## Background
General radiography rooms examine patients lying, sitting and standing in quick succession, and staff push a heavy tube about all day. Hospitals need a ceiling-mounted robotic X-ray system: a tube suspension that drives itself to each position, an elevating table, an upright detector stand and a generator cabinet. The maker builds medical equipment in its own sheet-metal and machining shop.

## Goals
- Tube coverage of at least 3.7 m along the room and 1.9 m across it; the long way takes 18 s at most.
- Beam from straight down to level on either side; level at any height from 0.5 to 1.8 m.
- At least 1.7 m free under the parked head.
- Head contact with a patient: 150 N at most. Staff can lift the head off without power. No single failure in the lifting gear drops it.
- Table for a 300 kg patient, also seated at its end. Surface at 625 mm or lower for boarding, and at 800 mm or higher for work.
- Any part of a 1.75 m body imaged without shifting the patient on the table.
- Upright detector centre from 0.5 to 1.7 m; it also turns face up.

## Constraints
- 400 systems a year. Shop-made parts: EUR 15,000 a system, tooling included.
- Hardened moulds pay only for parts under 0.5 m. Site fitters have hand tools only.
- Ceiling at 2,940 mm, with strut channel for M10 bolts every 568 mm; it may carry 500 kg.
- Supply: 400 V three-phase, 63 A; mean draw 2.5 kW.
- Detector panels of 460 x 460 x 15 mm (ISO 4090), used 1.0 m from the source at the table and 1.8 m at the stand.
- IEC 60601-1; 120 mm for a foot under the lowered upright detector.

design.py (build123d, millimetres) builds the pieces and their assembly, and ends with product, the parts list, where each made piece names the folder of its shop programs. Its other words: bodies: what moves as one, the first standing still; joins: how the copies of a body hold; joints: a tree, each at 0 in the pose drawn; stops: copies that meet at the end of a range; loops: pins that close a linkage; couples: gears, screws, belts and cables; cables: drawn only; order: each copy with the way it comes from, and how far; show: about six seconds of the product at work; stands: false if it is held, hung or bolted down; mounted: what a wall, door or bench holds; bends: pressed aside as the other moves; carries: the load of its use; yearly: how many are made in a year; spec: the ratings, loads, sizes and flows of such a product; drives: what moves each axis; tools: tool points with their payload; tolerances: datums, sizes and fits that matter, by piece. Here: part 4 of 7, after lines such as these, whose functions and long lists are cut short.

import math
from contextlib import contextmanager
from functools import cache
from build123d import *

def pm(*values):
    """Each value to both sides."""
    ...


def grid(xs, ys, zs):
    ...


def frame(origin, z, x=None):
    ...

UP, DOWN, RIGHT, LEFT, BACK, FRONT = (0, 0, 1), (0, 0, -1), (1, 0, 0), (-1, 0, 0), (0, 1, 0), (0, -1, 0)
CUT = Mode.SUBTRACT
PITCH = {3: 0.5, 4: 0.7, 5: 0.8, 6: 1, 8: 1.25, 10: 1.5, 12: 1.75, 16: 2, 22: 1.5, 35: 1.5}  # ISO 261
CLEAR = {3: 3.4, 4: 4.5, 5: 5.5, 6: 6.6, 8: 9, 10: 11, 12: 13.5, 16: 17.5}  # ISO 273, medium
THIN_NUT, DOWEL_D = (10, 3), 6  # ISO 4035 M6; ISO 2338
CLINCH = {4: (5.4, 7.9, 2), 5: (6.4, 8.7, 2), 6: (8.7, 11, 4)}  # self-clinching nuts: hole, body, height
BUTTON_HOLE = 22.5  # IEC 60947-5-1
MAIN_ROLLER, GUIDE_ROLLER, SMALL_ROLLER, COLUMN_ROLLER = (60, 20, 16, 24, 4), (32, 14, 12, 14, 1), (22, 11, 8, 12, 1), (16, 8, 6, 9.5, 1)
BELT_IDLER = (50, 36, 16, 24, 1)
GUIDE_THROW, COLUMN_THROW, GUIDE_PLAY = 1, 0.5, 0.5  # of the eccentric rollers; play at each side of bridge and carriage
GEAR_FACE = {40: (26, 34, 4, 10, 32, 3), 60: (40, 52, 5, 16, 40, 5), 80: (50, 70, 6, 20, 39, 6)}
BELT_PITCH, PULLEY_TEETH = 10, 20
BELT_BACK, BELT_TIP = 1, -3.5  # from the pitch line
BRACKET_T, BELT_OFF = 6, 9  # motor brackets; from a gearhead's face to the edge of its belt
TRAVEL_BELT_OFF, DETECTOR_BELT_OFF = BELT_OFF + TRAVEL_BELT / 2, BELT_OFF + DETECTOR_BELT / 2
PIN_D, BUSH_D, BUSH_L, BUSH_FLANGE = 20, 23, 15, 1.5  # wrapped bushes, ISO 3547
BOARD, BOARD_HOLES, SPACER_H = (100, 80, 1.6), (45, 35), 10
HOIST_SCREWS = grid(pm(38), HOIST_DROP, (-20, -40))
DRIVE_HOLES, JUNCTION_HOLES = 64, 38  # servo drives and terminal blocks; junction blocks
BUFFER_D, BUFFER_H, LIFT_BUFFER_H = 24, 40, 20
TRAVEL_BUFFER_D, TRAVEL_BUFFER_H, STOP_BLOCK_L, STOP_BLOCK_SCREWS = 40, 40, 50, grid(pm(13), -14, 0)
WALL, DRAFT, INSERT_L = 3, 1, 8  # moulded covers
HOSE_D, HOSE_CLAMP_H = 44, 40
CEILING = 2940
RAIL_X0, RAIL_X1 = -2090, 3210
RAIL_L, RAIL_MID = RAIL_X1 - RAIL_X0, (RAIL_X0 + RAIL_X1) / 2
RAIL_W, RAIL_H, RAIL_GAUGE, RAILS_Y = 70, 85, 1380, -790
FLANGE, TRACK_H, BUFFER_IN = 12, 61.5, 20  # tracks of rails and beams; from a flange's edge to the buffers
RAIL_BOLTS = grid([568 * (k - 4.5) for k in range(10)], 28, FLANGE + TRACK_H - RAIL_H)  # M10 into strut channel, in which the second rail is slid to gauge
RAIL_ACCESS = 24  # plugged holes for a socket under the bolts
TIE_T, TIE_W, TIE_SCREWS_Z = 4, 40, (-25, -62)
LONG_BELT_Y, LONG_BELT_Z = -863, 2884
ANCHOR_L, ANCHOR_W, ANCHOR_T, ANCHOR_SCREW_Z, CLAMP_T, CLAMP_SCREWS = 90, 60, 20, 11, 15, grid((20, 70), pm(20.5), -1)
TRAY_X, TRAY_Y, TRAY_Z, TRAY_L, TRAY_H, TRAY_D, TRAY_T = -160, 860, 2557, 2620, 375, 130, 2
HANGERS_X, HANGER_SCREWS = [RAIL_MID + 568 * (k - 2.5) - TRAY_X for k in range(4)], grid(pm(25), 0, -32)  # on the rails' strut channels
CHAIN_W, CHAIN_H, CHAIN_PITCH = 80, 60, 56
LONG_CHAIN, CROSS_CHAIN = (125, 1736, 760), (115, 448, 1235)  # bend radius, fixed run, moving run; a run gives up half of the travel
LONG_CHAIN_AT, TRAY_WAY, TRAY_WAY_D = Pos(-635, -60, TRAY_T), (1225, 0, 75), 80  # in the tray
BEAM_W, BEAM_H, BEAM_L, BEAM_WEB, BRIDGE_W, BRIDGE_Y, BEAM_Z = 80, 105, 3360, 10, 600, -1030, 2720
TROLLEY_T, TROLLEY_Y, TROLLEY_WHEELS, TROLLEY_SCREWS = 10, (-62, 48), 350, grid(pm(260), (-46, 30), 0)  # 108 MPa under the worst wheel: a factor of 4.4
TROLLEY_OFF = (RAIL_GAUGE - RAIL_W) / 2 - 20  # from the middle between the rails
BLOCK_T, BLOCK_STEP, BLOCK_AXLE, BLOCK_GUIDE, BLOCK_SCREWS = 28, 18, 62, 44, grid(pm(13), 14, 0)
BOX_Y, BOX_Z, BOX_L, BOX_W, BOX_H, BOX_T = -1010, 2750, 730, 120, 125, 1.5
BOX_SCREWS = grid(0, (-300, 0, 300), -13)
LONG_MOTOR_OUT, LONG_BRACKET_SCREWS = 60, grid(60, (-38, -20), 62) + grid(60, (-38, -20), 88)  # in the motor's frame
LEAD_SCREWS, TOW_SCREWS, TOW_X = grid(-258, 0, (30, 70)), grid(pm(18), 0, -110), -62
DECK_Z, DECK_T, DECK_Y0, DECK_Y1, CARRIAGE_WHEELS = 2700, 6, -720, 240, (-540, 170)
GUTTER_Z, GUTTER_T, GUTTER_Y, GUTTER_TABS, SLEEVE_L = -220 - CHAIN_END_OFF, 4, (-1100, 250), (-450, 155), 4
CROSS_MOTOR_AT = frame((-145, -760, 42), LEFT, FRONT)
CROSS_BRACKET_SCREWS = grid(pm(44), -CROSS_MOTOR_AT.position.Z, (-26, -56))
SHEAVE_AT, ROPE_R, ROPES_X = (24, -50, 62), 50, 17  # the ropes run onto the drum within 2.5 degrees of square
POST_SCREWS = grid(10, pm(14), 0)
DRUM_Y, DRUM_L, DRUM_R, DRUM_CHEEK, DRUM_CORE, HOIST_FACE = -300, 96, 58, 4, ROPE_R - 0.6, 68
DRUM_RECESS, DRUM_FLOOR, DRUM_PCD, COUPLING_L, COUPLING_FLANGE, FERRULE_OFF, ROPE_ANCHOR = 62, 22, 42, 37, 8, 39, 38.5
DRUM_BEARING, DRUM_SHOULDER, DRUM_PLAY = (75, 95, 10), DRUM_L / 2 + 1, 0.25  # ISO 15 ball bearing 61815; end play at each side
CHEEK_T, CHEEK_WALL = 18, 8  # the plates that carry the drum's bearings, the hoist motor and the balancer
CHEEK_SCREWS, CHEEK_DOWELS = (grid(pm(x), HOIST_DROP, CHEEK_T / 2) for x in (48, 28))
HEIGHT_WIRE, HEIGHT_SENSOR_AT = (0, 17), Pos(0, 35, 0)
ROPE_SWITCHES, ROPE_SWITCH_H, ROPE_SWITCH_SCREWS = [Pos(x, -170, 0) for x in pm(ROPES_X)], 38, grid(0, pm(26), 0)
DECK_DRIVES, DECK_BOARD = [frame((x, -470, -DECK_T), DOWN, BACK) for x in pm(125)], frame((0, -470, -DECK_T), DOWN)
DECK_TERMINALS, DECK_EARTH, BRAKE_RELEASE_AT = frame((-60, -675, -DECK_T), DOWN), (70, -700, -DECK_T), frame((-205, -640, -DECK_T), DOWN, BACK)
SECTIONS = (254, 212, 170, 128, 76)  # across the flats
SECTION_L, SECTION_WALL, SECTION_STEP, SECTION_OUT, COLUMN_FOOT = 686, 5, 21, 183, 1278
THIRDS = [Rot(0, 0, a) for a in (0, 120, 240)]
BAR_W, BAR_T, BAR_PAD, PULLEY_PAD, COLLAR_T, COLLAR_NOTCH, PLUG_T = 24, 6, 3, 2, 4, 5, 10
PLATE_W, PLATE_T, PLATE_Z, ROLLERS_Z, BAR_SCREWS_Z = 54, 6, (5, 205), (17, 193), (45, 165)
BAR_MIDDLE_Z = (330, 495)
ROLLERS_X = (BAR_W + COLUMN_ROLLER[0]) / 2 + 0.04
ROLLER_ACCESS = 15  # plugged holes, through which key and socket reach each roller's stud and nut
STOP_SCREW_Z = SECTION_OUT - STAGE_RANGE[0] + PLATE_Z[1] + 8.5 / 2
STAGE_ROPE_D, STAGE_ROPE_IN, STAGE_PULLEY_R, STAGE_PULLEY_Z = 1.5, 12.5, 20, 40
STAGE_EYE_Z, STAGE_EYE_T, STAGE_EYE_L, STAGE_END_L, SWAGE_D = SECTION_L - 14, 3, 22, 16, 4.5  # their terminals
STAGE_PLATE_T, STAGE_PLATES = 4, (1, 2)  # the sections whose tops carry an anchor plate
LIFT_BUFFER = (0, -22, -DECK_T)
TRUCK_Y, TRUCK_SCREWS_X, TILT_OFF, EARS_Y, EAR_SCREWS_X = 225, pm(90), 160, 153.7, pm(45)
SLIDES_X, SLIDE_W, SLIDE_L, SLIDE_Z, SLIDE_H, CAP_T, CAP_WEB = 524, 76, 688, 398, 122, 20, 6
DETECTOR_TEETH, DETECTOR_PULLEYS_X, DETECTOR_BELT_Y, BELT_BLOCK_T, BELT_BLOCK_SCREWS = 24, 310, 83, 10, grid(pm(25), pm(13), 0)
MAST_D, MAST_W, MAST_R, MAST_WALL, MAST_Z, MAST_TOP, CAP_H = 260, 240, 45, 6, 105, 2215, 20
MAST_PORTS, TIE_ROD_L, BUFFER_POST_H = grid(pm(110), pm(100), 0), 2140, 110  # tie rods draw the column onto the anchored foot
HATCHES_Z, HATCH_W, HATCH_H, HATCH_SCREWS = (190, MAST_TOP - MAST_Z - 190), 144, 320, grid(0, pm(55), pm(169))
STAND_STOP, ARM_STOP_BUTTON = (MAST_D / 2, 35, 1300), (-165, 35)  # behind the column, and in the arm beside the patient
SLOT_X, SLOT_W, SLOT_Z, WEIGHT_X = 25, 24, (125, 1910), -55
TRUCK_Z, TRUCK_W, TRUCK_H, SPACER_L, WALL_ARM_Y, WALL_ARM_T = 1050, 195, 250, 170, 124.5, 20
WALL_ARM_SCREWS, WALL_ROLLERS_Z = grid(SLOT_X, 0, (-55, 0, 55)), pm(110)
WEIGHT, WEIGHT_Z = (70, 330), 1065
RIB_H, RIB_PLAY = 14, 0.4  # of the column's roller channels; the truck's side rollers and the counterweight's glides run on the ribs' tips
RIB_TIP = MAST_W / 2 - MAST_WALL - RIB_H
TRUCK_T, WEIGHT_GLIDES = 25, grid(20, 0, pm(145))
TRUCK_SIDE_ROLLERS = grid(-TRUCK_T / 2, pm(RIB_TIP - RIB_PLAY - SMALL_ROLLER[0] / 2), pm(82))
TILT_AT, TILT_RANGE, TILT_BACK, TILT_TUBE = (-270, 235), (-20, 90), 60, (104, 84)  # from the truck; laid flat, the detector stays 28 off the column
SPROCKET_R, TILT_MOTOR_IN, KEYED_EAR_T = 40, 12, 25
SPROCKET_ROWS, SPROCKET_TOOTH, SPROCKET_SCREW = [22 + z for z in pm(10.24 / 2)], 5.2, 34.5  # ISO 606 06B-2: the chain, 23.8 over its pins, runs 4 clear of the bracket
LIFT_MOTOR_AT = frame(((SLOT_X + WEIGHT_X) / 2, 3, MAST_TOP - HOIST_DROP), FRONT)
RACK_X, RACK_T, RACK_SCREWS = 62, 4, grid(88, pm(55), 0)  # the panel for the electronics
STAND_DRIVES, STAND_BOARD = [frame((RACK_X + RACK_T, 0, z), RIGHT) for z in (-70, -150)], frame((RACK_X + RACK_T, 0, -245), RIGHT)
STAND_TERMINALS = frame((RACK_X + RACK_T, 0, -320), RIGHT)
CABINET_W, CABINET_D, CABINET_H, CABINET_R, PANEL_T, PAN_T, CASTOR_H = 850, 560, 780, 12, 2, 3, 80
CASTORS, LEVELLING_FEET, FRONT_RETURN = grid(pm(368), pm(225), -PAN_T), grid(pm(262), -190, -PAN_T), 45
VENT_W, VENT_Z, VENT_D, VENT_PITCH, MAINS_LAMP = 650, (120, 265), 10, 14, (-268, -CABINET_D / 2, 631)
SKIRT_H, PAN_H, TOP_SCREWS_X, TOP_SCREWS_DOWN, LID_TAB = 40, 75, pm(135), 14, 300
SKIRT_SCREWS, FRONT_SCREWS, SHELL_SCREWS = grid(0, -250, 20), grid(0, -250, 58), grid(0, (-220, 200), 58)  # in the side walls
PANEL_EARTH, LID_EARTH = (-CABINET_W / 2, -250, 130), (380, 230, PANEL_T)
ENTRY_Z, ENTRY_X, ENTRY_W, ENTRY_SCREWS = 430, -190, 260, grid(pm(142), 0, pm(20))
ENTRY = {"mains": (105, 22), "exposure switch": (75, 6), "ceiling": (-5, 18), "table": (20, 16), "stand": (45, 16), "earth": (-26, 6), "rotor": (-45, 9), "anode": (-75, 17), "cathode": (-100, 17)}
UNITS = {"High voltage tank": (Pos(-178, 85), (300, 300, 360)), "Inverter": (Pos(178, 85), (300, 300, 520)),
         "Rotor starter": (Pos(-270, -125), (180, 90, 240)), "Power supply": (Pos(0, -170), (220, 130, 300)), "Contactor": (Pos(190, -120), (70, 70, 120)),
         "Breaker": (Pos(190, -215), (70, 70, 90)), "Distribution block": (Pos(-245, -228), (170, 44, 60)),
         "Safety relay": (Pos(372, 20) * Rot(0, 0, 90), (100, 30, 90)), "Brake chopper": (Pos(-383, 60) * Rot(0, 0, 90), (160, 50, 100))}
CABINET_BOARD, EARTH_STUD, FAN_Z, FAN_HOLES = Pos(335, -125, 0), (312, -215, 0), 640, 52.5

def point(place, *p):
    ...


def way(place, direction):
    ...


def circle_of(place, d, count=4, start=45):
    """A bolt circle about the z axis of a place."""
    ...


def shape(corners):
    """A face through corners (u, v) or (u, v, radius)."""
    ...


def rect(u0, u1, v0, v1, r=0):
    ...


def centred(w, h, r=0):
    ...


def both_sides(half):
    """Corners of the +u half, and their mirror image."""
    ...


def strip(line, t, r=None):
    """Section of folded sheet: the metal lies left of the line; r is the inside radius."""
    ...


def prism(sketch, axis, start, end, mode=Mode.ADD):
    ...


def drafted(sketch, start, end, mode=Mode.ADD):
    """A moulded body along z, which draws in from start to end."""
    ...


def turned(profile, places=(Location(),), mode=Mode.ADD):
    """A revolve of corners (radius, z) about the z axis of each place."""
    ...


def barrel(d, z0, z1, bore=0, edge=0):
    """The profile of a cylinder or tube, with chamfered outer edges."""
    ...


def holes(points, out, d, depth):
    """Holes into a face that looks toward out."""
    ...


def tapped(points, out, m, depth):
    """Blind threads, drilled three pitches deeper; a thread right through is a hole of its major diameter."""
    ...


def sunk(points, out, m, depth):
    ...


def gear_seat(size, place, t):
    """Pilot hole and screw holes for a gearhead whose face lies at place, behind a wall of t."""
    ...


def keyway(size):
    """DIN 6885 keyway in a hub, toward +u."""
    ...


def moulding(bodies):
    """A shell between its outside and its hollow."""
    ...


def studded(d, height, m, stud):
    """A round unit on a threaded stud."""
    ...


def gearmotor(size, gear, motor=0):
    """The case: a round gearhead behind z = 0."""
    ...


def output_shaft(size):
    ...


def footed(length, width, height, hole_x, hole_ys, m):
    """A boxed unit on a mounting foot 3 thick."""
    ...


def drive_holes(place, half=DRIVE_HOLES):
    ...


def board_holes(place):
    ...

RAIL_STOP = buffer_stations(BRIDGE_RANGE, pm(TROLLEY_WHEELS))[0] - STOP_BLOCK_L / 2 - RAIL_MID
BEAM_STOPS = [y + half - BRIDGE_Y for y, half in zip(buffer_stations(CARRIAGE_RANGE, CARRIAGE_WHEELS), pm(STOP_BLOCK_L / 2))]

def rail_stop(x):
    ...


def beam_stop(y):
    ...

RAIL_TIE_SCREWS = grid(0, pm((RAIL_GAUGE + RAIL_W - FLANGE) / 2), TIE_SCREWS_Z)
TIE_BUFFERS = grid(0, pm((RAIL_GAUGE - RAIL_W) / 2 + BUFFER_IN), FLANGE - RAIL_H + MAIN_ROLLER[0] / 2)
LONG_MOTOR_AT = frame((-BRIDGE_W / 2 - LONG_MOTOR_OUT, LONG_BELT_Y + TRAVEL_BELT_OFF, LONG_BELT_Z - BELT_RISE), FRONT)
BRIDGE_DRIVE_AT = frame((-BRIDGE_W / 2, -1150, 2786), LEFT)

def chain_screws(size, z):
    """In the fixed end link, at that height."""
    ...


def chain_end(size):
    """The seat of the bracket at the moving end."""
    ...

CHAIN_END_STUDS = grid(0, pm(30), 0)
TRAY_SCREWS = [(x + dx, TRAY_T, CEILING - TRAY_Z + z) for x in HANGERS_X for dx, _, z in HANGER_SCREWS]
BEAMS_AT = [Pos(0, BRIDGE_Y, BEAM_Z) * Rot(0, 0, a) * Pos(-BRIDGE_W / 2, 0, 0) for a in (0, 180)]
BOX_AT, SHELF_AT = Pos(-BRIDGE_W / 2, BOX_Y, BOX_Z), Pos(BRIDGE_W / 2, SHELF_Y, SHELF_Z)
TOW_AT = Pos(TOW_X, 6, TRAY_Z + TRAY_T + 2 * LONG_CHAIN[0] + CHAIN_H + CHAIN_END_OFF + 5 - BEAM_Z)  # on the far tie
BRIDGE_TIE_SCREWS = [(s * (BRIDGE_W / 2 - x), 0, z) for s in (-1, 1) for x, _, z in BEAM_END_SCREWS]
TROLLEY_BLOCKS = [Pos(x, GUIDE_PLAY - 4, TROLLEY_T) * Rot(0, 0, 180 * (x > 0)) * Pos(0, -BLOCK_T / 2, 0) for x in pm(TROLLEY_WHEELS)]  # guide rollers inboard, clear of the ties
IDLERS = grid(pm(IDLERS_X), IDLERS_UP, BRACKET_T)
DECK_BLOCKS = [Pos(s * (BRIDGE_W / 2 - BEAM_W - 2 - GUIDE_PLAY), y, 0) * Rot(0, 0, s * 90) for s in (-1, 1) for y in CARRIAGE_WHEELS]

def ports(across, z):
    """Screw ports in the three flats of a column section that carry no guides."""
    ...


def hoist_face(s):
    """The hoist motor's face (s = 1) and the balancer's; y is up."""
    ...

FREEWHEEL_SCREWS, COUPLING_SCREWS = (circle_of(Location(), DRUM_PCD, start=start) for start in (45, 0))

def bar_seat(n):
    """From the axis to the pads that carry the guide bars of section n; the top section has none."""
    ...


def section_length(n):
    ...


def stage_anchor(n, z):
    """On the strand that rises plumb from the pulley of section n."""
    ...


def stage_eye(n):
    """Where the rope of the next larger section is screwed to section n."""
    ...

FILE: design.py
def mast_section():
    """Two pairs of roller channels, and ports for the tie rods in the corners."""
    x, y, gap = MAST_D / 2 - MAST_WALL, MAST_W / 2 - MAST_WALL, GUIDE_ROLLER[0] / 2 + 0.15
    ribs = [corner for middle in (SLOT_X, WEIGHT_X) for u in (middle + gap + 8, middle - gap) for corner in ((u, y), (u, RIB_TIP, 1), (u - 8, RIB_TIP, 1), (u - 8, y))]
    half = [(x, y - 42, 4), (x - 42, y, 4), *ribs, (42 - x, y, 2), (-x, y - 42, 4)]
    rod_ports = [Wire.make_circle(5, Plane(p)) for p in MAST_PORTS]
    return Face(centred(MAST_D, MAST_W, MAST_R).outer_wire(), [shape(half + [(c[0], -c[1], *c[2:]) for c in reversed(half)]).outer_wire(), *rod_ports])


def mast_slot():
    return rect(SLOT_X - SLOT_W / 2, SLOT_X + SLOT_W / 2, SLOT_Z[0] - MAST_Z, SLOT_Z[1] - MAST_Z, 4.5)


def hatch_opening(z):
    return Pos(0, z) * centred(HATCH_W, HATCH_H, 12)


def make_stand_hatch():
    with BuildPart() as hatch:
        prism(centred(HATCH_W + 6, HATCH_H + 36, 6), "X", 0, 2)
        holes(HATCH_SCREWS, LEFT, CLEAR[4], 2)
    return hatch.part


def make_slot_lip():
    """One of the two lips that close a slot; it is drawn parted where the spacer and the leads pass"""
    ends = (SLOT_Z[0] + 5, TRUCK_Z - SPACER_L / 2 - 70, TRUCK_Z + SPACER_L / 2 + 1, SLOT_Z[1] - 5)
    with BuildPart() as lip:
        prism(rect(SLOT_W / 2 - 1.2, SLOT_W / 2, -2.5, 2.5), "Z", ends[0], ends[3])
        for span in (ends[:2], ends[2:]):
            prism(rect(0.2, SLOT_W / 2, -0.5, 0.5), "Z", *span)
    return lip.part


def make_stand_column():
    with BuildPart() as column:
        prism(mast_section(), "Z", 0, MAST_TOP - MAST_Z)
        prism(mast_slot(), "Y", *pm(MAST_W / 2), CUT)
        for z in HATCHES_Z:
            prism(hatch_opening(z), "X", MAST_D / 2 - MAST_WALL - 2, MAST_D / 2, CUT)
            holes([(MAST_D / 2, y, z + up) for _, y, up in HATCH_SCREWS], RIGHT, 4, MAST_WALL)
        holes([STAND_STOP], RIGHT, BUTTON_HOLE, MAST_WALL)
    return column.part


STAND_CAP_SCREWS, STAND_EARTH = grid(pm(100), 0, 0), (114, -45, 0)


def make_stand_head():
    with BuildPart() as head:
        prism(centred(MAST_D + 2, MAST_W + 2, MAST_R + 1), "Z", 0, BRACKET_T)
        holes(MAST_PORTS, DOWN, CLEAR[8], BRACKET_T)
        holes([(*point(LIFT_MOTOR_AT, *p)[:2], 0) for p in HOIST_SCREWS], DOWN, CLEAR[6], BRACKET_T)
        holes(RACK_SCREWS, DOWN, CLEAR[4], BRACKET_T)
        holes([STAND_EARTH], DOWN, 6, BRACKET_T)
        holes(STAND_CAP_SCREWS, DOWN, 4, BRACKET_T)
    return head.part


def stand_cap_bodies():
    with BuildPart() as outside:
        drafted(centred(MAST_D + 2, MAST_W + 2, MAST_R + 1), 0, CAP_H)
        fillet(outside.edges().group_by(Axis.Z)[-1], 6)
        turned([(0, WALL), (4.5, WALL), (5, CAP_H), (0, CAP_H)], [Pos(p) for p in STAND_CAP_SCREWS], CUT)
    with BuildPart() as hollow:
        drafted(centred(MAST_D - 3, MAST_W - 3, MAST_R - 1.5), 0, CAP_H - WALL)
        fillet(hollow.edges().group_by(Axis.Z)[-1], 3)
        turned([(0, 0), (7, 0), (7.5, CAP_H), (0, CAP_H)], [Pos(p) for p in STAND_CAP_SCREWS], CUT)
    return outside.part, hollow.part


def make_stand_cap():
    with BuildPart() as cap:
        moulding(stand_cap_bodies())
        holes(STAND_CAP_SCREWS, DOWN, CLEAR[4], WALL)
    return cap.part


def make_electronics_panel():
    with BuildPart() as panel:
        prism(strip([(RACK_X + 42, 0), (RACK_X, 0), (RACK_X, -345)], RACK_T), "Y", -74, 74)
        holes(RACK_SCREWS, UP, 4, RACK_T)
        holes([p for place in STAND_DRIVES + [STAND_TERMINALS] for p in drive_holes(place)], RIGHT, 4, RACK_T)
        holes(board_holes(STAND_BOARD), RIGHT, 3, RACK_T)
    return panel.part


def make_stand_motor():
    return gearmotor(80, 95)


def make_stand_motor_shaft():
    return output_shaft(80)


def make_sprocket():
    bore, end = GEAR_FACE[80][3:5]
    with BuildPart() as sprocket:
        turned(barrel(44, 8, end, bore))
        turned(barrel(2 * SPROCKET_R + 4, *pm(SPROCKET_TOOTH / 2), 44), [Pos(0, 0, z) for z in SPROCKET_ROWS])
        holes(circle_of(Pos(0, 0, end), 2 * SPROCKET_R, 26), UP, 6.5, end)
        prism(keyway(80), "Z", 8, end, CUT)
        holes([(0, 22, SPROCKET_SCREW)], BACK, 5, 22)
    return sprocket.part


def make_chain_anchor():
    return studded(9, 24, 6, 10)


CHAINS_Y = [LIFT_MOTOR_AT.position.Y - z for z in SPROCKET_ROWS]


def runner(t, height):
    """A steel block with two rollers on each side, hung on the chain."""
    prism(centred(t, TRUCK_W), "Z", *pm(height / 2))
    tapped(grid(0, CHAINS_Y, height / 2), UP, 6, 12)
    for s in (-1, 1):
        tapped(grid(0, s * TRUCK_W / 2, WALL_ROLLERS_Z), (0, s, 0), 12, 17)


def make_wall_truck():
    with BuildPart() as truck:
        runner(TRUCK_T, TRUCK_H)
        tapped(TRUCK_SIDE_ROLLERS, LEFT, 8, 14)
        for s in (-1, 1):
            tapped([(0, s * TRUCK_W / 2, z) for *_, z in WALL_ARM_SCREWS], (0, s, 0), 8, 16)
    return truck.part


def make_counterweight():
    with BuildPart() as weight:
        runner(*WEIGHT)
        for s in (-1, 1):
            tapped([(x, s * TRUCK_W / 2, z) for x, _, z in WEIGHT_GLIDES], (0, s, 0), 6, 10)
    return weight.part


def make_weight_glide():
    return studded(16, RIB_TIP - RIB_PLAY - TRUCK_W / 2, 6, 8)


def make_slot_spacer():
    with BuildPart() as spacer:
        half = (WALL_ARM_Y - TRUCK_W / 2) / 2
        prism(centred(20, SPACER_L, 6), "Y", -half, half)
        holes([(0, half, z) for *_, z in WALL_ARM_SCREWS], BACK, CLEAR[8], 2 * half)
    return spacer.part


TILT_TUBE_SCREWS = grid(pm(sum(TILT_TUBE) / 4), 0, 0)


def wall_arm(s):
    """The arm on side s; its inner face is y = 0."""
    (x, z), r = TILT_AT, 57
    outside = frame((x, s * WALL_ARM_T, z), (0, s, 0))
    prism(shape([(125, -80, 78), (125, 80, 78), (x + r, 80, 40), (x + r, z + r, r), (x - r, z + r, r), (x - r, z - 18, r), (-150, -80, 100)]), "Y", 0, s * WALL_ARM_T)
    holes([(u, s * WALL_ARM_T, v) for u, _, v in WALL_ARM_SCREWS], (0, s, 0), CLEAR[8], WALL_ARM_T)
    holes([(u, s * WALL_ARM_T, v) for u, _, v in WALL_ARM_SCREWS], (0, s, 0), 15, 9)
    sunk([point(outside, *p) for p in TILT_TUBE_SCREWS], (0, s, 0), 6, WALL_ARM_T)


def make_motor_arm():
    with BuildPart() as arm:
        wall_arm(1)
        gear_seat(80, frame((TILT_AT[0], TILT_MOTOR_IN, TILT_AT[1]), BACK), WALL_ARM_T - TILT_MOTOR_IN)
        holes([(TILT_AT[0], 0, TILT_AT[1])], FRONT, 81, TILT_MOTOR_IN)
        holes([(ARM_STOP_BUTTON[0], 0, ARM_STOP_BUTTON[1])], FRONT, 40, WALL_ARM_T - CAP_WEB)
        holes([(ARM_STOP_BUTTON[0], WALL_ARM_T, ARM_STOP_BUTTON[1])], BACK, BUTTON_HOLE, CAP_WEB)
    return arm.part


def make_idle_arm():
    with BuildPart() as arm:
        wall_arm(-1)
        holes([(TILT_AT[0], 0, TILT_AT[1])], BACK, 16, WALL_ARM_T)
    return arm.part


def make_tilt_tube():
    with BuildPart() as tube_:
        turned(barrel(TILT_TUBE[0], *pm(WALL_ARM_Y), TILT_TUBE[1]))
        for s in (-1, 1):
            tapped([(x, 0, s * WALL_ARM_Y) for x, *_ in TILT_TUBE_SCREWS], (0, 0, s), 6, 17)
        holes([(0, TILT_TUBE[0] / 2, -95)], BACK, 18, 14)  # cable way
    return tube_.part


def make_tilt_motor():
    with BuildPart() as case:
        add(gearmotor(80, 95))
        prism(centred(60, 60, 8), "Z", -205, -95)
    return case.part


def make_tilt_motor_shaft():
    return output_shaft(80)


def tilt_ear(bore, t):
    """About the tilt axis; its foot lies toward +z."""
    prism(shape(both_sides([(60, TILT_BACK), (60, 30, 10), (24, -28, 22)])), "Y", -BUSH_L / 2, t - BUSH_L / 2)
    holes([(0, t - BUSH_L / 2, 0)], BACK, bore, t)
    tapped(grid(EAR_SCREWS_X, 0, TILT_BACK), UP, 6, 12)


def make_keyed_ear():
    with BuildPart() as ear:
        tilt_ear(GEAR_FACE[80][3], KEYED_EAR_T)
        prism(keyway(80), "Y", *pm(KEYED_EAR_T), CUT)
        holes([(0, 5, -28)], DOWN, 5, 19)
    return ear.part


def make_idle_ear():
    with BuildPart() as ear:
        tilt_ear(BUSH_D, BUSH_L)
    return ear.part


# ---- Generator cabinet
def unit_holes(name):
    length, width, _ = UNITS[name][1]
    return grid(pm(length / 2 + 10), pm(width / 2 - 30) if width > 200 else 0, 0)


def cabinet_unit(name):
    return footed(*UNITS[name][1], unit_holes(name)[-1][0], sorted({p[1] for p in unit_holes(name)}), 6)


def make_high_voltage_tank():
    return cabinet_unit("High voltage tank")


def make_inverter():
    return cabinet_unit("Inverter")


def make_rotor_starter():
    return cabinet_unit("Rotor starter")


def make_power_supply():
    return cabinet_unit("Power supply")


def make_contactor():
    return cabinet_unit("Contactor")


def make_breaker():
    return cabinet_unit("Breaker")


def make_distribution_block():
    return cabinet_unit("Distribution block")


def make_safety_relay():
    return cabinet_unit("Safety relay")


def make_brake_chopper():
    return cabinet_unit("Brake chopper")


PAN_NUTS = [point(place, *p) for name, (place, _) in UNITS.items() for p in unit_holes(name)] + [EARTH_STUD]
PAN_SCREWS = SKIRT_SCREWS + FRONT_SCREWS + [(x, -y, z) for x, y, z in SHELL_SCREWS]


def make_cabinet_pan():
    with BuildPart() as pan:
        for axis, across, along in (("Y", CABINET_W, CABINET_D), ("X", CABINET_D, CABINET_W)):
            prism(strip(both_sides([(PANEL_T - across / 2, PAN_H if axis == "Y" else 50), (PANEL_T - across / 2, -PAN_T)]), PAN_T), axis, *pm(along / 2 - 16))
        holes(CASTORS + LEVELLING_FEET, DOWN, CLEAR[10], PAN_T)
        holes(PAN_NUTS, UP, CLINCH[6][0], PAN_T)
        holes(board_holes(CABINET_BOARD), UP, 3, PAN_T)
        for s in (-1, 1):
            holes([(s * (CABINET_W / 2 - PANEL_T), y, z) for _, y, z in PAN_SCREWS], (s, 0, 0), CLINCH[4][0], PAN_T)
    return pan.part


def cabinet_wall(depth, low, high, fixings):
    """A wall on the -y side, with returns of that depth."""
    prism(strip(both_sides([(-CABINET_W / 2, depth - CABINET_D / 2), (-CABINET_W / 2, -CABINET_D / 2)]), PANEL_T, CABINET_R - PANEL_T), "Z", low, high)
    for s in (-1, 1):
        holes([(s * CABINET_W / 2, y, z) for _, y, z in fixings], (s, 0, 0), CLEAR[4], PANEL_T)
    if high == CABINET_H:
        prism(rect(*pm(LID_TAB / 2 + 1), CABINET_H - 2.5, CABINET_H), "Y", -CABINET_D / 2, 0, CUT)
        holes(grid(TOP_SCREWS_X, -CABINET_D / 2, CABINET_H - TOP_SCREWS_DOWN), FRONT, CLINCH[4][0], PANEL_T)
        stud_hole(PANEL_EARTH, LEFT)


def stud_hole(mouth, out):
    turned(barrel(4, -PANEL_T, 0), [frame(mouth, out)], CUT)


def make_panel_earth_stud():
    with BuildPart() as pin:
        turned(barrel(4, 0, 10))
    return pin.part


def make_cabinet_skirt():
    with BuildPart() as skirt:
        cabinet_wall(FRONT_RETURN, -PAN_T, SKIRT_H, SKIRT_SCREWS)
    return skirt.part


def make_cable_entry():
    """Its face lies on y = 0."""
    with BuildPart() as entry:
        prism(centred(ENTRY_W + 44, 76, 6), "Y", -17, 0)
        holes(ENTRY_SCREWS, BACK, 5, 12)
        for x, d in ENTRY.values():
            holes([(x, 0, 0)], BACK, d + 0.5, 17)
    return entry.part


def vent(width, low, high):
    row, count = round(VENT_PITCH * math.sin(math.pi / 3)), int(width / VENT_PITCH)
    return [((k - (count - 1 - n % 2) / 2) * VENT_PITCH, -CABINET_D / 2, z) for n, z in enumerate(range(low + VENT_D // 2, high, row)) for k in range(count - n % 2)]


def make_cabinet_front():
    with BuildPart() as front:
        cabinet_wall(FRONT_RETURN, SKIRT_H + 2, CABINET_H, FRONT_SCREWS)
        holes(vent(VENT_W, *VENT_Z), FRONT, VENT_D - 0.5, PANEL_T)
        holes([MAINS_LAMP], FRONT, CLEAR[8], PANEL_T)
    return front.part


def make_mains_lamp():
    return studded(13, 3, 8, 16)


def make_cabinet_shell():
    with BuildPart() as shell_:
        cabinet_wall(CABINET_D - FRONT_RETURN - 1, -PAN_T, CABINET_H, SHELL_SCREWS)
        holes(vent(88, FAN_Z - 41, FAN_Z + 41), FRONT, VENT_D - 0.5, PANEL_T)
        holes(grid(pm(FAN_HOLES), -CABINET_D / 2, [FAN_Z + z for z in pm(FAN_HOLES)]), FRONT, CLEAR[4], PANEL_T)
        prism(Pos(-ENTRY_X, ENTRY_Z) * centred(ENTRY_W, 46, 6), "Y", -CABINET_D / 2, 0, CUT)
        holes([(x - ENTRY_X, -CABINET_D / 2, ENTRY_Z + z) for x, _, z in ENTRY_SCREWS], FRONT, CLEAR[5], PANEL_T)
    return shell_.part


def make_cabinet_lid():
    """z = 0 is its underside."""
    with BuildPart() as lid:
        prism(centred(CABINET_W, CABINET_D - 2 * PANEL_T - 1, CABINET_R - PANEL_T), "Z", 0, PANEL_T)
        prism(strip(both_sides([(CABINET_D / 2 + PANEL_T, -24), (CABINET_D / 2 + PANEL_T, PANEL_T)]), PANEL_T), "X", *pm(LID_TAB / 2))
        for s in (-1, 1):
            holes(grid(TOP_SCREWS_X, s * (CABINET_D / 2 + PANEL_T), -TOP_SCREWS_DOWN), (0, s, 0), CLEAR[4], PANEL_T)
        stud_hole(LID_EARTH, UP)
    return lid.part


def make_castor():
    """A twin-wheel castor, drawn as one piece"""
    with BuildPart() as castor:
        turned(barrel(10, -16, 0))
        turned([(0, 0), (20, 0), (20, 10), (8, 14), (8, CASTOR_H - 25), (0, CASTOR_H - 25)])
        for s in (-1, 1):
            turned([(0, 0), (10, 0), (10, 9), (32, 9, 3), (32, 30, 6), (0, 30)], [frame((0, 8, CASTOR_H - 32), (s, 0, 0))])
    return castor.part


def make_levelling_foot():
    with BuildPart() as foot:
        turned([(0, -16), (5, -16), (5, 0), (9, 0), (9, 8), (5, 8), (5, CASTOR_H - 18), (20, CASTOR_H - 10), (20, CASTOR_H), (0, CASTOR_H)])
    return foot.part


def make_fan():
    with BuildPart() as fan:
        prism(centred(120, 120, 6), "Z", 0, 25)
        turned(barrel(114, 0, 25, 44), mode=CUT)
        prism([rect(20, 58, -4, 4).rotate(Axis.Z, a) for a in range(45, 360, 90)], "Z", 20, 25)
        holes(grid(pm(FAN_HOLES), pm(FAN_HOLES), 0), DOWN, 4, 25)
    return fan.part


# ---- The build record: every copy is entered with its body and its way in, in the order of assembly
PIECES, PLACES, BODIES, JOINS, MOUNTED, STEPS = {}, {}, {"room": []}, [], [], [[]]
JOINTS, STOPS, LOOPS, COUPLES, DRIVES, TOOLS, CABLES, BENDS, CARRIES = ([] for _ in range(9))
WHITE, SILVER, DARK, ANODISED, ZINC = "#f2f2f0 paint", "#c6c8cc paint", "#4a4e54 paint", "aluminium", "zinc steel"
PROFILE, BILLET, ALU_SHEET, CASTING = "aluminium 6063-T6", "aluminium 6061-T6", "aluminium 5052-H32", "aluminium A356"
PLATE, STRONG_PLATE, HARD_PLATE, SHEET, WHITE_PLASTIC = "mild steel S235", "structural steel S355", "wear steel 450 HB", "steel DC01", "#f2f2f0 plastic"
# Screws, nuts and roller studs are set with medium thread lock, but for those that touch a plastic or carry an earth
STANDARD = {"Cap": "ISO4762", "Button": "ISO7380", "Countersunk": "ISO10642", "Set": "ISO4026", "Anchor": "ISO4017", "Hexagon": "ISO4032", "Thin": "ISO4035", "Clinch": "CLINCH"}


def made(material, finish, *names):
    PIECES.update({name: {"folder": name.lower().replace(" ", "_"), "material": material, "finish": finish} for name in names})


def bought(name, label, material, finish, grams, *threads):
    PIECES[name] = {"bought": label, "material": material, "finish": finish, "grams": grams, **({"threads": list(threads)} if threads else {})}


def thread(male, m, start, length, along=DOWN):
    return {"male": male, "d": m, "pitch": PITCH[m], "from": list(start), "to": [s + length * a for s, a in zip(start, along)]}


def stud(m, length):
    return thread(True, m, (0, 0, 0), length)


def bought_gearmotor(name, size, label, grams, finish="black paint"):
    _, pcd, m = GEAR_FACE[size][:3]
    bought(name, label, "aluminium", finish, grams, *(thread(False, m, p, 17) for p in circle_of(Location(), pcd)))
    bought(name + " shaft", label, "steel", "steel", {40: 45, 60: 120, 80: 180}[size])


def enter(piece, body, place):
    PLACES.setdefault(piece, []).append(place)
    BODIES.setdefault(body, []).append(f"{piece}-{len(PLACES[piece])}")
    return BODIES[body][-1]


def step(names, place, moves):
    """moves: direction and distance, in the coordinates of place, from the seat outward."""
    path = [[round(v * far, 3) for v in way(place, direction)] for direction, far in zip(moves[::2], moves[1::2])]
    return {"put": names, "path": path} if len(path) > 1 else {"put": names, "from": way(place, moves[0]), "travel": moves[1]}


def fit(piece, body, places, *moves):
    """Copies of a piece; those that come the same way go in together."""
    names = []
    for place in places if isinstance(places, list) else [places]:
        new = step([enter(piece, body, place)], place, moves or (UP, 200))
        if names and {**STEPS[-1][-1], "put": new["put"]} == new:
            STEPS[-1][-1]["put"] += new["put"]
        else:
            STEPS[-1].append(new)
        names.append(new["put"][-1])
    return names


def fit_unit(parts, place, *moves):
    """The fixed and the moving part of a bought unit, as pairs of piece and body."""
    STEPS[-1].append(step([enter(piece, body, place) for piece, body in parts], place, moves))
    return list(STEPS[-1][-1]["put"])


def join(names, others, how):
    JOINS.extend([a, b, how] for a, b in zip(names, others * len(names) if len(others) == 1 else others))


@contextmanager
def group(name, place, *moves):
    """Built aside, then put in as one."""
    STEPS.append([])
    yield
    steps = STEPS.pop()
    STEPS[-1] += [{"group": name, "steps": steps}, step(["@" + name], place, moves)]


def seats(place, points, out):
    return [place * frame(p, out) for p in points]


def screws(size, body, place, points, out, grip=0, moves=None):
    """Screws such as "Cap M6x16", whose heads bear grip beyond the points."""
    kind, code = size.split()
    name = f"{kind} screw {code}"
    PIECES[name] = {"bought": f"{STANDARD[kind]} {code}", **({"hosted": True} if kind == "Anchor" else {})}
    return fit(name, body, [seat * Pos(0, 0, grip) for seat in seats(place, points, out)], *(moves or (UP, int(code.split("x")[1]) + 5)))


def nuts(size, body, place, points, out, far=25):
    """Nuts such as "Hexagon M10" or "Clinch M4", which stand on the points."""
    kind, code = size.split()
    name = f"{kind} nut {code}"
    PIECES[name] = {"bought": f"{STANDARD[kind]} {code}"}
    return fit(name, body, seats(place, points, out), UP, far)


def dowels(length, body, place, points, out, proud, into):
    """Dowel pins, pressed into a copy until they stand that far beyond the points."""
    name = f"Dowel pin {DOWEL_D}x{length}"
    PIECES[name] = {"bought": f"ISO2338 {DOWEL_D}x{length}"}
    join(fit(name, body, [seat * Pos(0, 0, proud - length) for seat in seats(place, points, out)], UP, length + 15), into, "press")


def fit_gearmotor(name, size, body, turning, place, wall, screw):
    parts = fit_unit([(name, body), (name + " shaft", turning)], place, DOWN, 60)
    screws(screw, body, place, circle_of(Location(), GEAR_FACE[size][1]), UP, wall)
    return parts


def fit_pulley(name, body, place):
    size, middle = PULLEYS[name]
    pulley, = fit(name, body, place, UP, 40)
    screws("Set M5x10", body, place, [(0, GEAR_FACE[size][3] / 2, middle)], BACK, 10, (UP, 30))
    return pulley


def fit_button(name, body, place, wall):
    fit(name, body, place, UP, 60)
    fit("Button nut", body, place * frame((0, 0, -wall), DOWN), UP, 35)


def fit_drive(body, place, unit="Servo drive", half=DRIVE_HOLES):
    fit(unit, body, place, UP, 60)
    screws("Button M4x8", body, place, drive_holes(Location(), half), UP, 3, (UP, 400))


def fit_board(body, place):
    fit("Board spacer", body, seats(place, board_holes(Location()), UP), UP, 20)
    fit("Node board", body, place * Pos(0, 0, SPACER_H), UP, 40)
    screws("Cap M3x6", body, place, board_holes(Location()), UP, SPACER_H + BOARD[2], (UP, 400))


def joint(name, kind, on, moves, at, axis, span=None, **more):
    JOINTS.append({"name": name, "type": kind, "on": on, "moves": moves, "at": list(at), "axis": list(axis), **({"range": list(span)} if span else {}), **more})


def stops(name, span, low, high):
    STOPS.extend({"joint": name, "at": at, "between": list(pair)} for at, pair in zip(span, (low, high)))


def drive(name, by, rated, peak, speed):
    DRIVES.append({"joint": name, "by": by, "rated": rated, "peak": peak, "speed": speed, "brake": True})


def via(body, place, *points):
    return [(body, point(place, *p)) for p in points]


def cable(d, finish, route):
    """A cable through points, each on its body; at each it heads mostly the way of the longer span."""
    at = [Vector(*p) for _, p in route]
    spans = [(b - a) * (b - a).length ** 0.5 for a, b in zip(at, at[1:])]
    heads = [(a + b).normalized() for a, b in zip(spans[:1] + spans, spans + spans[-1:])]
    CABLES.append({"d": d, "finish": finish, "through": [[body, p, [round(v, 3) for v in head]] for (body, p), head in zip(route, heads)]})


def copies(name, piece):
    return [place * piece for place in PLACES[name]]


for name, (d, width, m, length, _), grams in (("Main roller", MAIN_ROLLER, 460), ("Guide roller", GUIDE_ROLLER, 95), ("Small roller", SMALL_ROLLER, 35), ("Belt idler", BELT_IDLER, 480)):
    bought(name, f"stud track roller {d} x {width}, M{m}, sealed needle bearing", "steel", "steel", grams, stud(m, length))
bought("Eccentric roller", f"track roller 32 x 14, sealed needle bearing, on an eccentric bush of {GUIDE_THROW} throw that its M12 bolt clamps", "steel", "steel", 95, stud(*GUIDE_ROLLER[2:4]))
bought("Column roller", f"eccentric stud track roller 16 x 8, {COLUMN_THROW} throw, sealed needle bearing, M6 stud with a hexagon socket in its end", "steel", "steel", 15,
       thread(True, 6, (0, 0, -4.5), COLUMN_ROLLER[3] - 4.5))
PULLEYS = {"Belt pulley": (60, TRAVEL_BELT_OFF), "Detector pulley": (40, DETECTOR_BELT_OFF)}
bought("Belt pulley", f"T10 timing pulley, {PULLEY_TEETH} teeth, bore 16 with keyway", "aluminium", "aluminium", 250, thread(False, 5, (0, 28, TRAVEL_BELT_OFF), 20, FRONT))
bought("Detector pulley", f"AT5 timing pulley, {DETECTOR_TEETH} teeth, bore 10 with keyway", "aluminium", "aluminium", 55, thread(False, 5, (0, 17, DETECTOR_BELT_OFF), 12, FRONT))
bought("Buffer", f"rubber buffer {BUFFER_D} x {BUFFER_H}, M8 stud", "rubber", "black rubber", 30, stud(8, 10))
bought("Lift buffer", f"rubber buffer {BUFFER_D} x {LIFT_BUFFER_H}, M8 stud", "rubber", "black rubber", 18, stud(8, 10))
bought("Travel buffer", f"rubber buffer {TRAVEL_BUFFER_D} x {TRAVEL_BUFFER_H}, M8 stud", "rubber", "black rubber", 85, stud(8, 14))
bought("Servo drive", "CANopen servo drive 48 V, 10 A, 30 A peak, with brake output and safe torque off", "aluminium", "black paint", 280)
bought("Terminal block", "fused plug-in terminal block 48 V 63 A, 24 V 10 A, with through terminals for CAN, stop loop, torque off, dose signal and earth", "PA6", "grey plastic", 220)
bought("Junction block", "plug-in terminal block 24 V 10 A, with through terminals for CAN, stop loop and switches", "PA6", "grey plastic", 50)
bought("Board spacer", "hexagon spacer M3 x 10, male and female", "brass", "brass", 2, stud(3, 5), thread(False, 3, (0, 0, SPACER_H), 7))
bought("Stop button", "emergency stop button 22 mm, twist release, two NC contacts, 24 V 3 A", "PA6", "#c0181e plastic", 45, stud(22, 12))
bought("Button nut", "ring nut M22 x 1.5", "PA6", "black plastic", 2, thread(False, 22, (0, 0, 0), 5, UP))
bought("Hose clamp", f"rubber-lined conduit clamp {HOSE_D}, M8 boss", "steel", WHITE, 90, thread(False, 8, (0, 0, 0), 14, UP))
bought("Bush", "flanged wrapped bronze bush 20 x 23 x 16.5", "bronze", "bronze", 16)

bought("Pivot pin", "shoulder screw ISO 7379, 20 x 20, M16, thread lock", "steel", "blackened steel", 160, stud(16, 27))
bought("Clevis pin", "load measuring pin 20 x 70, 25 kN, with a DIN 15058 keeper slot, 24 V, CANopen", "steel", "steel", 270)
bought("Earth stud", "earth stud M6 with toothed washer", "brass", "brass", 14, stud(6, 8))
PIECES["Insert"] = {"bought": f"INSERT M4x{INSERT_L}"}
made("FR4", "green plastic", "Node board")
made(PLATE, ZINC, "Hoist bracket")
ROOM = Location()

# ---- Suspension
made(PROFILE, "#e4e5e6 paint", "Ceiling rail", "Left beam", "Right beam")
made(PROFILE, WHITE, *(f"Column section {n}" for n in range(1, 6)))
made(ALU_SHEET, SILVER, *(f"Collar {n}" for n in range(1, 5)))
made(BILLET, ANODISED, "Wheel block", "Belt anchor", "Stop block", "Hoist cheek")
made(STRONG_PLATE, ZINC, "Rail tie", "Deck")
made(PLATE, ZINC, "Long drive bracket", "Cross drive bracket", "Sheave post", "Roller plate", "Rope plate", *(f"Anchor plate {n + 1}" for n in STAGE_PLATES))
made(PLATE, WHITE, "Tray hanger", "Bridge tie", "Chain lead", "Towing arm")
made(STRONG_PLATE, WHITE, "Trolley plate")
made(ALU_SHEET, WHITE, "Chain gutter")
made(SHEET, WHITE, "Chain tray", "Drive box", "Chain shelf")
made("steel C45", "steel", "Rope drum")
made("alloy steel 42CrMo4", "steel", "Guide bar")
made("ABS V0", SILVER, "Cover band")
made("ABS V0", WHITE, "Cover belly")
made("ABS V0", "#3c3e40 plastic", "Cover ring")
bought("Long belt", "open timing belt T10, 32 wide, high-flex steel cords, 5.3 m and its loop", "rubber", "#ececec plastic", 780)
bought("Cross belt", "open timing belt T10, 32 wide, high-flex steel cords, 3.4 m and its loop", "rubber", "#ececec plastic", 500)
bought("Belt loop", "open timing belt T10, 32 wide: the 0.3 m of each travel belt that lie in its drive", "rubber", "#ececec plastic", 40)
bought("Belt clamp", "toothed clamp plate T10 for a width of 32, 80 x 57 x 15, tapped M8", "aluminium", "aluminium", 150, *(thread(False, 8, p, CLAMP_T) for p in CLAMP_SCREWS))
bought("Rail plug", f"rubber blanking plug for a hole of {RAIL_ACCESS}", "rubber EPDM", "#e4e5e6 rubber", 5)
bought("Chain end bracket", "steel end bracket for an 80 x 60 drag chain, two M5 studs", "steel", WHITE, 110, *(thread(True, 5, p, 12) for p in CHAIN_END_STUDS))
bought("Tray grommet", f"rubber grommet for a hole of {TRAY_WAY_D}", "rubber EPDM", "#ecebe8 rubber", 6)
bought("Gutter sleeve", f"spacer sleeve 5.3 x 10 x {SLEEVE_L}", "steel", ZINC, 2)
for name, size, z, into, grams in (("Long drag chain", LONG_CHAIN, 0, UP, 4600), ("Cross drag chain", CROSS_CHAIN, CHAIN_H, DOWN, 3200)):
    bought(name, f"closed drag chain 80 x 60, R{size[0]}, with end links", "PA6", "#eeeeec plastic", grams,
           *(thread(False, 5, p, 12, into) for p in chain_screws(size, z)))
bought("Hose reel", "spring reel 2 to 3 kg, 2 m cord", "ABS", "#f2f2f0 plastic", 600, thread(False, 5, (0, 0, 0), 14, UP))
bought("Rope sheave", "twin-groove rope sheave 100 on sealed ball bearings, M16 stud", "steel", "steel", 1800, stud(16, 18))
bought("Stage pulley", "ball-bearing rope pulley 44 on a shouldered M6 stud, 900 N static", "steel", "steel", 55, thread(True, 6, (0, 0, PULLEY_PAD), SECTION_WALL + PULLEY_PAD))
bought("Stage rope end", f"swaged M3 swivel terminal for {STAGE_ROPE_D} mm wire rope", "steel", "steel", 2, stud(3, STAGE_PLATE_T))
bought("Stage rope eye", f"swaged eye terminal for {STAGE_ROPE_D} mm wire rope, hole 5.3", "steel", "steel", 4)
bought("Rope end", "swaged M6 terminal for 4 mm wire rope", "steel", "steel", 14, stud(6, PLUG_T))
bought("Rope switch", "roller plunger limit switch 24 V 1 A, 4 mm stroke", "zinc", "grey paint", 60)
bought("Drum coupling", "flanged steel Oldham coupling 90 N m, bore 20 with keyway, for 1 mm and 1.5 degrees of misalignment", "steel", "blackened steel", 600)
bought("Hoist freewheel", "flanged sprag freewheel coupling, 80 N m rated, 160 N m peak, bore 20 with keyway, for 0.5 mm of misalignment", "steel", "blackened steel", 680,
       *(thread(False, 6, p, 14, UP) for p in FREEWHEEL_SCREWS))
for name, grams in (("Drum bearing inner", 80), ("Drum bearing outer", 70)):
    bought(name, "sealed ball bearing 61815, 75 x 95 x 10", "steel", "steel", grams)
bought("Height sensor", "absolute draw-wire encoder 2 m, 24 V, CANopen", "aluminium", "black paint", 300)
bought("Wire eye", "draw-wire end fitting, M4 stud", "steel", "steel", 4, stud(4, 8))
bought("Brake release", "emergency brake release unit 24 V 2 A, with its own battery and charger", "aluminium", "grey paint", 550)
bought("Column plug", f"flush rubber blanking cup for a hole of {ROLLER_ACCESS}", "rubber EPDM", "#f2f2f0 rubber", 0.5)
bought_gearmotor("Travel motor", 60, "servo gearmotor 48 V 200 W, 9 N m rated, planetary 15:1 on taper rollers for a radial load of 3.2 kN, brake 1.3 N m, absolute encoder", 2900)
bought_gearmotor("Hoist motor", 80, "servo gearmotor 48 V 400 W, 57 N m rated, planetary 50:1, spring-applied brake 2.5 N m, absolute encoder", 4900)
bought_gearmotor("Balancer", 80, "adjustable constant-torque spring balancer 45 N m, set to 40, 6 turns, with spring-break catch and its switch", 14000, ZINC)
CARRIAGE, TRAY_AT = Pos(0, 0, DECK_Z), Pos(TRAY_X, TRAY_Y, TRAY_Z)
RAILS_AT = [Pos(RAIL_MID, RAILS_Y, CEILING) * Rot(0, 0, a) * Pos(0, -(RAIL_GAUGE + RAIL_W) / 2, 0) for a in (0, 180)]
SECTIONS_AT = [Pos(0, 0, COLUMN_FOOT + (4 - n) * SECTION_OUT) for n in range(5)]
SECTION_BODIES = ["carriage", "section 2", "section 3", "section 4", "section 5"]
DRUM_AT = CARRIAGE * hoist_face(1) * Pos(0, 0, HOIST_FACE)
DRUM_ENDS = [DRUM_AT * frame((0, 0, 0), out) for out in (DOWN, UP)]  # toward the motor, and toward the balancer


def fit_wheel_block(body, place, plate, screw, face=FRONT):
    fit("Wheel block", body, place, UP, 60)
    screws(screw, body, place, BLOCK_SCREWS, DOWN, plate)
    fit("Eccentric roller", body, place * Pos(BLOCK_GUIDE, BLOCK_T / 2, BLOCK_STEP), UP, 80)
    return fit("Main roller", body, place * frame((0, BLOCK_T * (face == BACK), BLOCK_AXLE), face), UP, 40)[0]


def fit_end_stop(body, place, s):
    """A stop block in a track, with its buffer toward s along the block."""
    with group(f"end stop {len(PLACES.get('Stop block', [])) + 1}", place, BACK, 60):
        fit("Stop block", body, place)
        buffer, = fit("Travel buffer", body, place * frame((s * STOP_BLOCK_L / 2, 0, MAIN_ROLLER[0] / 2), (s, 0, 0)), UP, 30)
    screws("Countersunk M8x25", body, place, STOP_BLOCK_SCREWS, DOWN, FLANGE)
    return buffer


def fit_chain_end(body, place, wall):
    fit("Chain end bracket", body, place, UP, 30)
    nuts("Hexagon M5", body, place * Pos(0, 0, -wall), CHAIN_END_STUDS, DOWN)


def fit_belt_drive(bracket, body, turning, place):
    fit(bracket, body, place)
    motor = fit_gearmotor("Travel motor", 60, body, turning, place, BRACKET_T, "Countersunk M5x14")
    fit_pulley("Belt pulley", turning, place)
    fit("Belt idler", body, seats(place, IDLERS, UP), UP, 60)
    nuts("Hexagon M16", body, place * Pos(0, 0, -BRACKET_T), IDLERS, DOWN)
    return motor


def fit_belt(name, body, place, ends, tie, rider, drive_at):
    """The belt lies teeth up between its anchors on body, and runs through the drive on rider."""
    ends = [end * Rot(180, 0, 0) for end in ends]
    fit("Belt anchor", body, ends, RIGHT, 40)
    for end in ends:
        screws("Cap M8x25", body, end, [(0, 0, ANCHOR_SCREW_Z)], LEFT, tie)
    run, loop = enter(name, body, place), enter("Belt loop", rider, drive_at)
    STEPS[-1] += [{"put": [part], "in_place": "threaded"} for part in (loop, run)]
    for end in ends:
        join([run], fit("Belt clamp", body, end, DOWN, 10, RIGHT, 100), "clamp")
        screws("Cap M8x35", body, end, CLAMP_SCREWS, UP, 2 * BELT_BACK + ANCHOR_T)


MOUNTED += fit("Ceiling rail", "room", RAILS_AT, DOWN, 200)
for k, place in enumerate(RAILS_AT, 1):
    MOUNTED += screws("Anchor M10x35", "room", place, RAIL_BOLTS, DOWN, moves=(UP, 120))
    join(fit("Rail plug", "room", seats(place, [(x, y, -RAIL_H) for x, y, _ in RAIL_BOLTS], DOWN), UP, 20), [f"Ceiling rail-{k}"], "press")
MOUNTED += fit("Tray hanger", "room", [Pos(TRAY_X + x, TRAY_Y, CEILING) for x in HANGERS_X], DOWN, 100)
MOUNTED += screws("Anchor M10x35", "room", Pos(TRAY_X, TRAY_Y, CEILING), grid(HANGERS_X, -36, 0), DOWN, BRACKET_T)
fit("Chain tray", "room", TRAY_AT, BACK, 200)
screws("Button M5x10", "room", TRAY_AT, TRAY_SCREWS, BACK)
fit("Tray grommet", "room", TRAY_AT * frame(TRAY_WAY, BACK), UP, 30)
fit("Long drag chain", "room", TRAY_AT * LONG_CHAIN_AT, LEFT, 2600)
screws("Button M5x10", "room", TRAY_AT * LONG_CHAIN_AT, chain_screws(LONG_CHAIN, 0), DOWN, TRAY_T)

with group("bridge", ROOM, RIGHT, 3800):
    fit("Left beam", "bridge", BEAMS_AT[0])
    bridge_wheels = []
    for turn in (0, 180):
        trolley = Pos(0, RAILS_Y, BEAM_Z + BEAM_H) * Rot(0, 0, turn) * Pos(0, -TROLLEY_OFF, 0)
        fit("Trolley plate", "bridge", trolley)
        if not turn:
            fit("Right beam", "bridge", BEAMS_AT[1], DOWN, 200)
        screws("Cap M8x25", "bridge", trolley, TROLLEY_SCREWS, UP, TROLLEY_T)
        bridge_wheels += [fit_wheel_block("bridge", trolley * place, TROLLEY_T, "Cap M8x25", face) for place, face in zip(TROLLEY_BLOCKS, (FRONT, BACK))]
    with group("long drive", ROOM, LEFT, 200):
        long_motor = fit_belt_drive("Long drive bracket", "bridge", "long pulley", LONG_MOTOR_AT)
    screws("Cap M6x16", "bridge", LONG_MOTOR_AT, LONG_BRACKET_SCREWS, LEFT, BRACKET_T)
    fit_drive("bridge", BRIDGE_DRIVE_AT)
left_buffers = [fit_end_stop("room", place * rail_stop(s * RAIL_STOP), s) for place, s in zip(RAILS_AT, (1, -1))]
for turn in (0, 180):
    place = Pos(RAIL_MID, RAILS_Y, CEILING) * Rot(0, 0, turn) * Pos(RAIL_L / 2, 0, 0)
    fit("Rail tie", "room", place, RIGHT, 60)
    screws("Cap M6x16", "room", place, RAIL_TIE_SCREWS, RIGHT, TIE_T)
RIGHT_TIE = Pos(RAIL_X1, RAILS_Y, CEILING)
right_buffers = fit("Travel buffer", "room", seats(RIGHT_TIE, TIE_BUFFERS, LEFT), UP, 30)
nuts("Hexagon M8", "room", RIGHT_TIE * Pos(TIE_T, 0, 0), TIE_BUFFERS, RIGHT)
fit_belt("Long belt", "room", frame((LONG_MOTOR_AT.position.X, LONG_BELT_Y, LONG_BELT_Z), DOWN),
         [Pos(RAIL_MID, LONG_BELT_Y, LONG_BELT_Z) * Rot(0, 0, a) * Pos(-RAIL_L / 2, 0, 0) for a in (0, 180)], TIE_T, "bridge", LONG_MOTOR_AT)
fit("Drive box", "bridge", BOX_AT, DOWN, 200)
screws("Button M4x8", "bridge", BOX_AT, BOX_SCREWS, LEFT, BOX_T)

stop_screws, roller_plates = {}, {}
with group("carriage", ROOM, FRONT, 3000):
    fit("Deck", "carriage", CARRIAGE)
    carriage_wheels = [fit_wheel_block("carriage", CARRIAGE * place, DECK_T, "Cap M8x20") for place in DECK_BLOCKS]
    fit("Sheave post", "carriage", CARRIAGE * Pos(*SHEAVE_AT[:2]))
    screws("Cap M8x20", "carriage", CARRIAGE * Pos(*SHEAVE_AT[:2]), POST_SCREWS, DOWN, DECK_T)
    fit("Rope sheave", "carriage", CARRIAGE * frame(SHEAVE_AT, LEFT), UP, 40)
    lift_buffer, = fit("Lift buffer", "carriage", CARRIAGE * frame(LIFT_BUFFER, DOWN), UP, 60)
    for place in ROPE_SWITCHES:
        fit("Rope switch", "carriage", CARRIAGE * place)
        screws("Button M4x8", "carriage", CARRIAGE * place, ROPE_SWITCH_SCREWS, UP, 3)
    fit("Stage rope end", "carriage", CARRIAGE * frame(stage_anchor(1, -DECK_T), DOWN), UP, 20)
    with group("column", ROOM, DOWN, 200):
        for n, (body, place) in enumerate(zip(SECTION_BODIES, SECTIONS_AT)):
            with group(f"column section {n + 1}", ROOM, UP, SECTION_L + n * SECTION_OUT + 50):
                section = fit(f"Column section {n + 1}", body, place)
                for third in THIRDS:
                    flat, inside = (place * third * Pos(0, -r, 0) for r in (bar_seat(n), SECTIONS[n] / 2 - SECTION_WALL))
                    if n < 4:
                        with group(f"roller set {len(PLACES.get('Roller plate', [])) + 1}", inside, BACK, 6, DOWN, 250):
                            roller_plates[n], = fit("Roller plate", body, inside)
                            fit("Column roller", body, seats(inside, grid(pm(ROLLERS_X), PLATE_T, ROLLERS_Z), BACK), UP, 20)
                            nuts("Thin M6", body, inside, grid(pm(ROLLERS_X), 0, ROLLERS_Z), FRONT)
                        dowels(10, body, inside, grid(0, 0, ROLLERS_Z), FRONT, SECTION_WALL, [roller_plates[n]])
                        join(fit("Column plug", body, seats(inside, grid(pm(ROLLERS_X), -SECTION_WALL, ROLLERS_Z), FRONT), UP, 15), section, "press")
                    if n:
                        fit("Guide bar", body, flat, FRONT, 40)
                        stop_screws[n], = screws("Cap M5x14", body, flat, [(0, 0, STOP_SCREW_Z)], FRONT, BAR_T)
                        screws("Countersunk M5x14", body, flat, grid(0, 0, BAR_MIDDLE_Z), FRONT, BAR_T)
                    screws("Countersunk M5x20" if n else "Countersunk M5x10", body, flat, grid(0, 0, BAR_SCREWS_Z), FRONT, BAR_T * bool(n))
                if 0 < n < 4:
                    fit("Stage pulley", body, place * frame((0, SECTIONS[n] / 2 - SECTION_WALL, STAGE_PULLEY_Z), FRONT), UP, 25, FRONT, 250)
                if n > 1:
                    fit("Stage rope eye", body, place * frame(stage_eye(n), BACK), UP, 20)
                    screws("Button M5x10", body, place, [stage_eye(n)], BACK, STAGE_EYE_T)
                if n == 4:
                    fit("Rope plate", body, place * Pos(0, 0, SECTION_L))
                    screws("Cap M6x25", body, place, ports(SECTIONS[n], SECTION_L), UP, PLUG_T)
                    fit("Rope end", body, seats(place, grid(pm(ROPES_X), 0, SECTION_L + PLUG_T), UP), UP, 30)
                    fit("Wire eye", body, place * Pos(*HEIGHT_WIRE, SECTION_L + PLUG_T), UP, 30)
        for n in reversed(STAGE_PLATES):
            body, place = SECTION_BODIES[n], SECTIONS_AT[n] * Pos(0, 0, section_length(n))
            with group(f"rope anchor {n + 1}", ROOM, UP, SECTION_L):
                fit(f"Anchor plate {n + 1}", body, place)
                fit("Stage rope end", body, place * frame(stage_anchor(n + 1, 0), DOWN), UP, 20)
            screws("Countersunk M5x12", body, place, ports(SECTIONS[n], 0)[:2], UP, STAGE_PLATE_T, (UP, SECTION_L))
        for n, (body, place) in enumerate(zip(SECTION_BODIES[:4], SECTIONS_AT)):
            fit(f"Collar {n + 1}", body, place, DOWN, 800)
            screws("Countersunk M5x12", body, place, ports(SECTIONS[n], 0)[::2], DOWN, COLLAR_T)
    screws("Cap M6x20", "carriage", CARRIAGE, ports(SECTIONS[0], 0), UP)
    with group("hoist", ROOM, DOWN, 200):
        cheeks = fit("Hoist cheek", "carriage", CARRIAGE * hoist_face(1))
        hoist_motor = fit_gearmotor("Hoist motor", 80, "carriage", "drum", CARRIAGE * hoist_face(1), CHEEK_WALL, "Countersunk M6x20")
        with group("drum", DRUM_AT, UP, 60):
            drum = fit("Rope drum", "drum", DRUM_AT * Rot(0, 0, 90))
            fit("Hoist freewheel", "drum", DRUM_ENDS[0] * Pos(0, 0, DRUM_FLOOR), UP, 60)
            screws("Countersunk M6x55", "drum", DRUM_AT, FREEWHEEL_SCREWS, UP, DRUM_FLOOR, (UP, 100))
            fit("Drum coupling", "drum", DRUM_ENDS[1] * Pos(0, 0, DRUM_FLOOR), UP, 60)
            screws("Cap M6x20", "drum", DRUM_AT, COUPLING_SCREWS, UP, DRUM_FLOOR + COUPLING_FLANGE, (UP, 60))
            for end in DRUM_ENDS:
                join(fit_unit([("Drum bearing inner", "drum"), ("Drum bearing outer", "carriage")], end * Pos(0, 0, DRUM_SHOULDER), UP, 30)[:1], drum, "press")
        with group("balancer", ROOM, LEFT, 80):
            cheeks += fit("Hoist cheek", "carriage", CARRIAGE * hoist_face(-1))
            fit_gearmotor("Balancer", 80, "carriage", "drum", CARRIAGE * hoist_face(-1) * Rot(0, 0, 180), CHEEK_WALL, "Countersunk M6x20")
    for cheek, place in zip(cheeks, PLACES["Hoist cheek"]):
        dowels(16, "carriage", place, CHEEK_DOWELS, BACK, DECK_T, [cheek])
        screws("Cap M8x25", "carriage", place, CHEEK_SCREWS, BACK, DECK_T)
    fit_drive("carriage", CARRIAGE * HEIGHT_SENSOR_AT, "Height sensor", JUNCTION_HOLES)
    with group("cross drive", ROOM, UP, 150):
        cross_motor = fit_belt_drive("Cross drive bracket", "carriage", "cross pulley", CARRIAGE * CROSS_MOTOR_AT)
    screws("Cap M6x12", "carriage", CARRIAGE * CROSS_MOTOR_AT, CROSS_BRACKET_SCREWS, BACK, BRACKET_T)
    for place in DECK_DRIVES:
        fit_drive("carriage", CARRIAGE * place)
    fit_drive("carriage", CARRIAGE * DECK_TERMINALS, "Terminal block")
    fit_drive("carriage", CARRIAGE * BRAKE_RELEASE_AT, "Brake release")
    fit("Earth stud", "carriage", CARRIAGE * frame(DECK_EARTH, DOWN), UP, 30)
    fit_board("carriage", CARRIAGE * DECK_BOARD)
beam_buffers = [fit_end_stop("bridge", place * beam_stop(s * y), s * end) for place, s in zip(BEAMS_AT, (1, -1)) for y, end in zip(BEAM_STOPS, (-1, 1))]
for s in (-1, 1):
    place = Pos(0, BRIDGE_Y + s * BEAM_L / 2, BEAM_Z)
    fit("Bridge tie", "bridge", place * Pos(0, 3 * s - 3, 0), DOWN, 150)
    screws("Cap M6x20", "bridge", place, BRIDGE_TIE_SCREWS, (0, s, 0), 6)
fit("Chain lead", "bridge", place * Pos(0, 6, 0), LEFT, 100)
screws("Button M5x10", "bridge", place * Pos(0, 6, 0), LEAD_SCREWS, BACK, 4)
with group("towing arm", ROOM, RIGHT, 150, BACK, 10, RIGHT, 450, FRONT, 400, DOWN, 500):
    fit("Towing arm", "bridge", place * TOW_AT)
    fit_chain_end("bridge", TRAY_AT * LONG_CHAIN_AT * chain_end(LONG_CHAIN), 5)
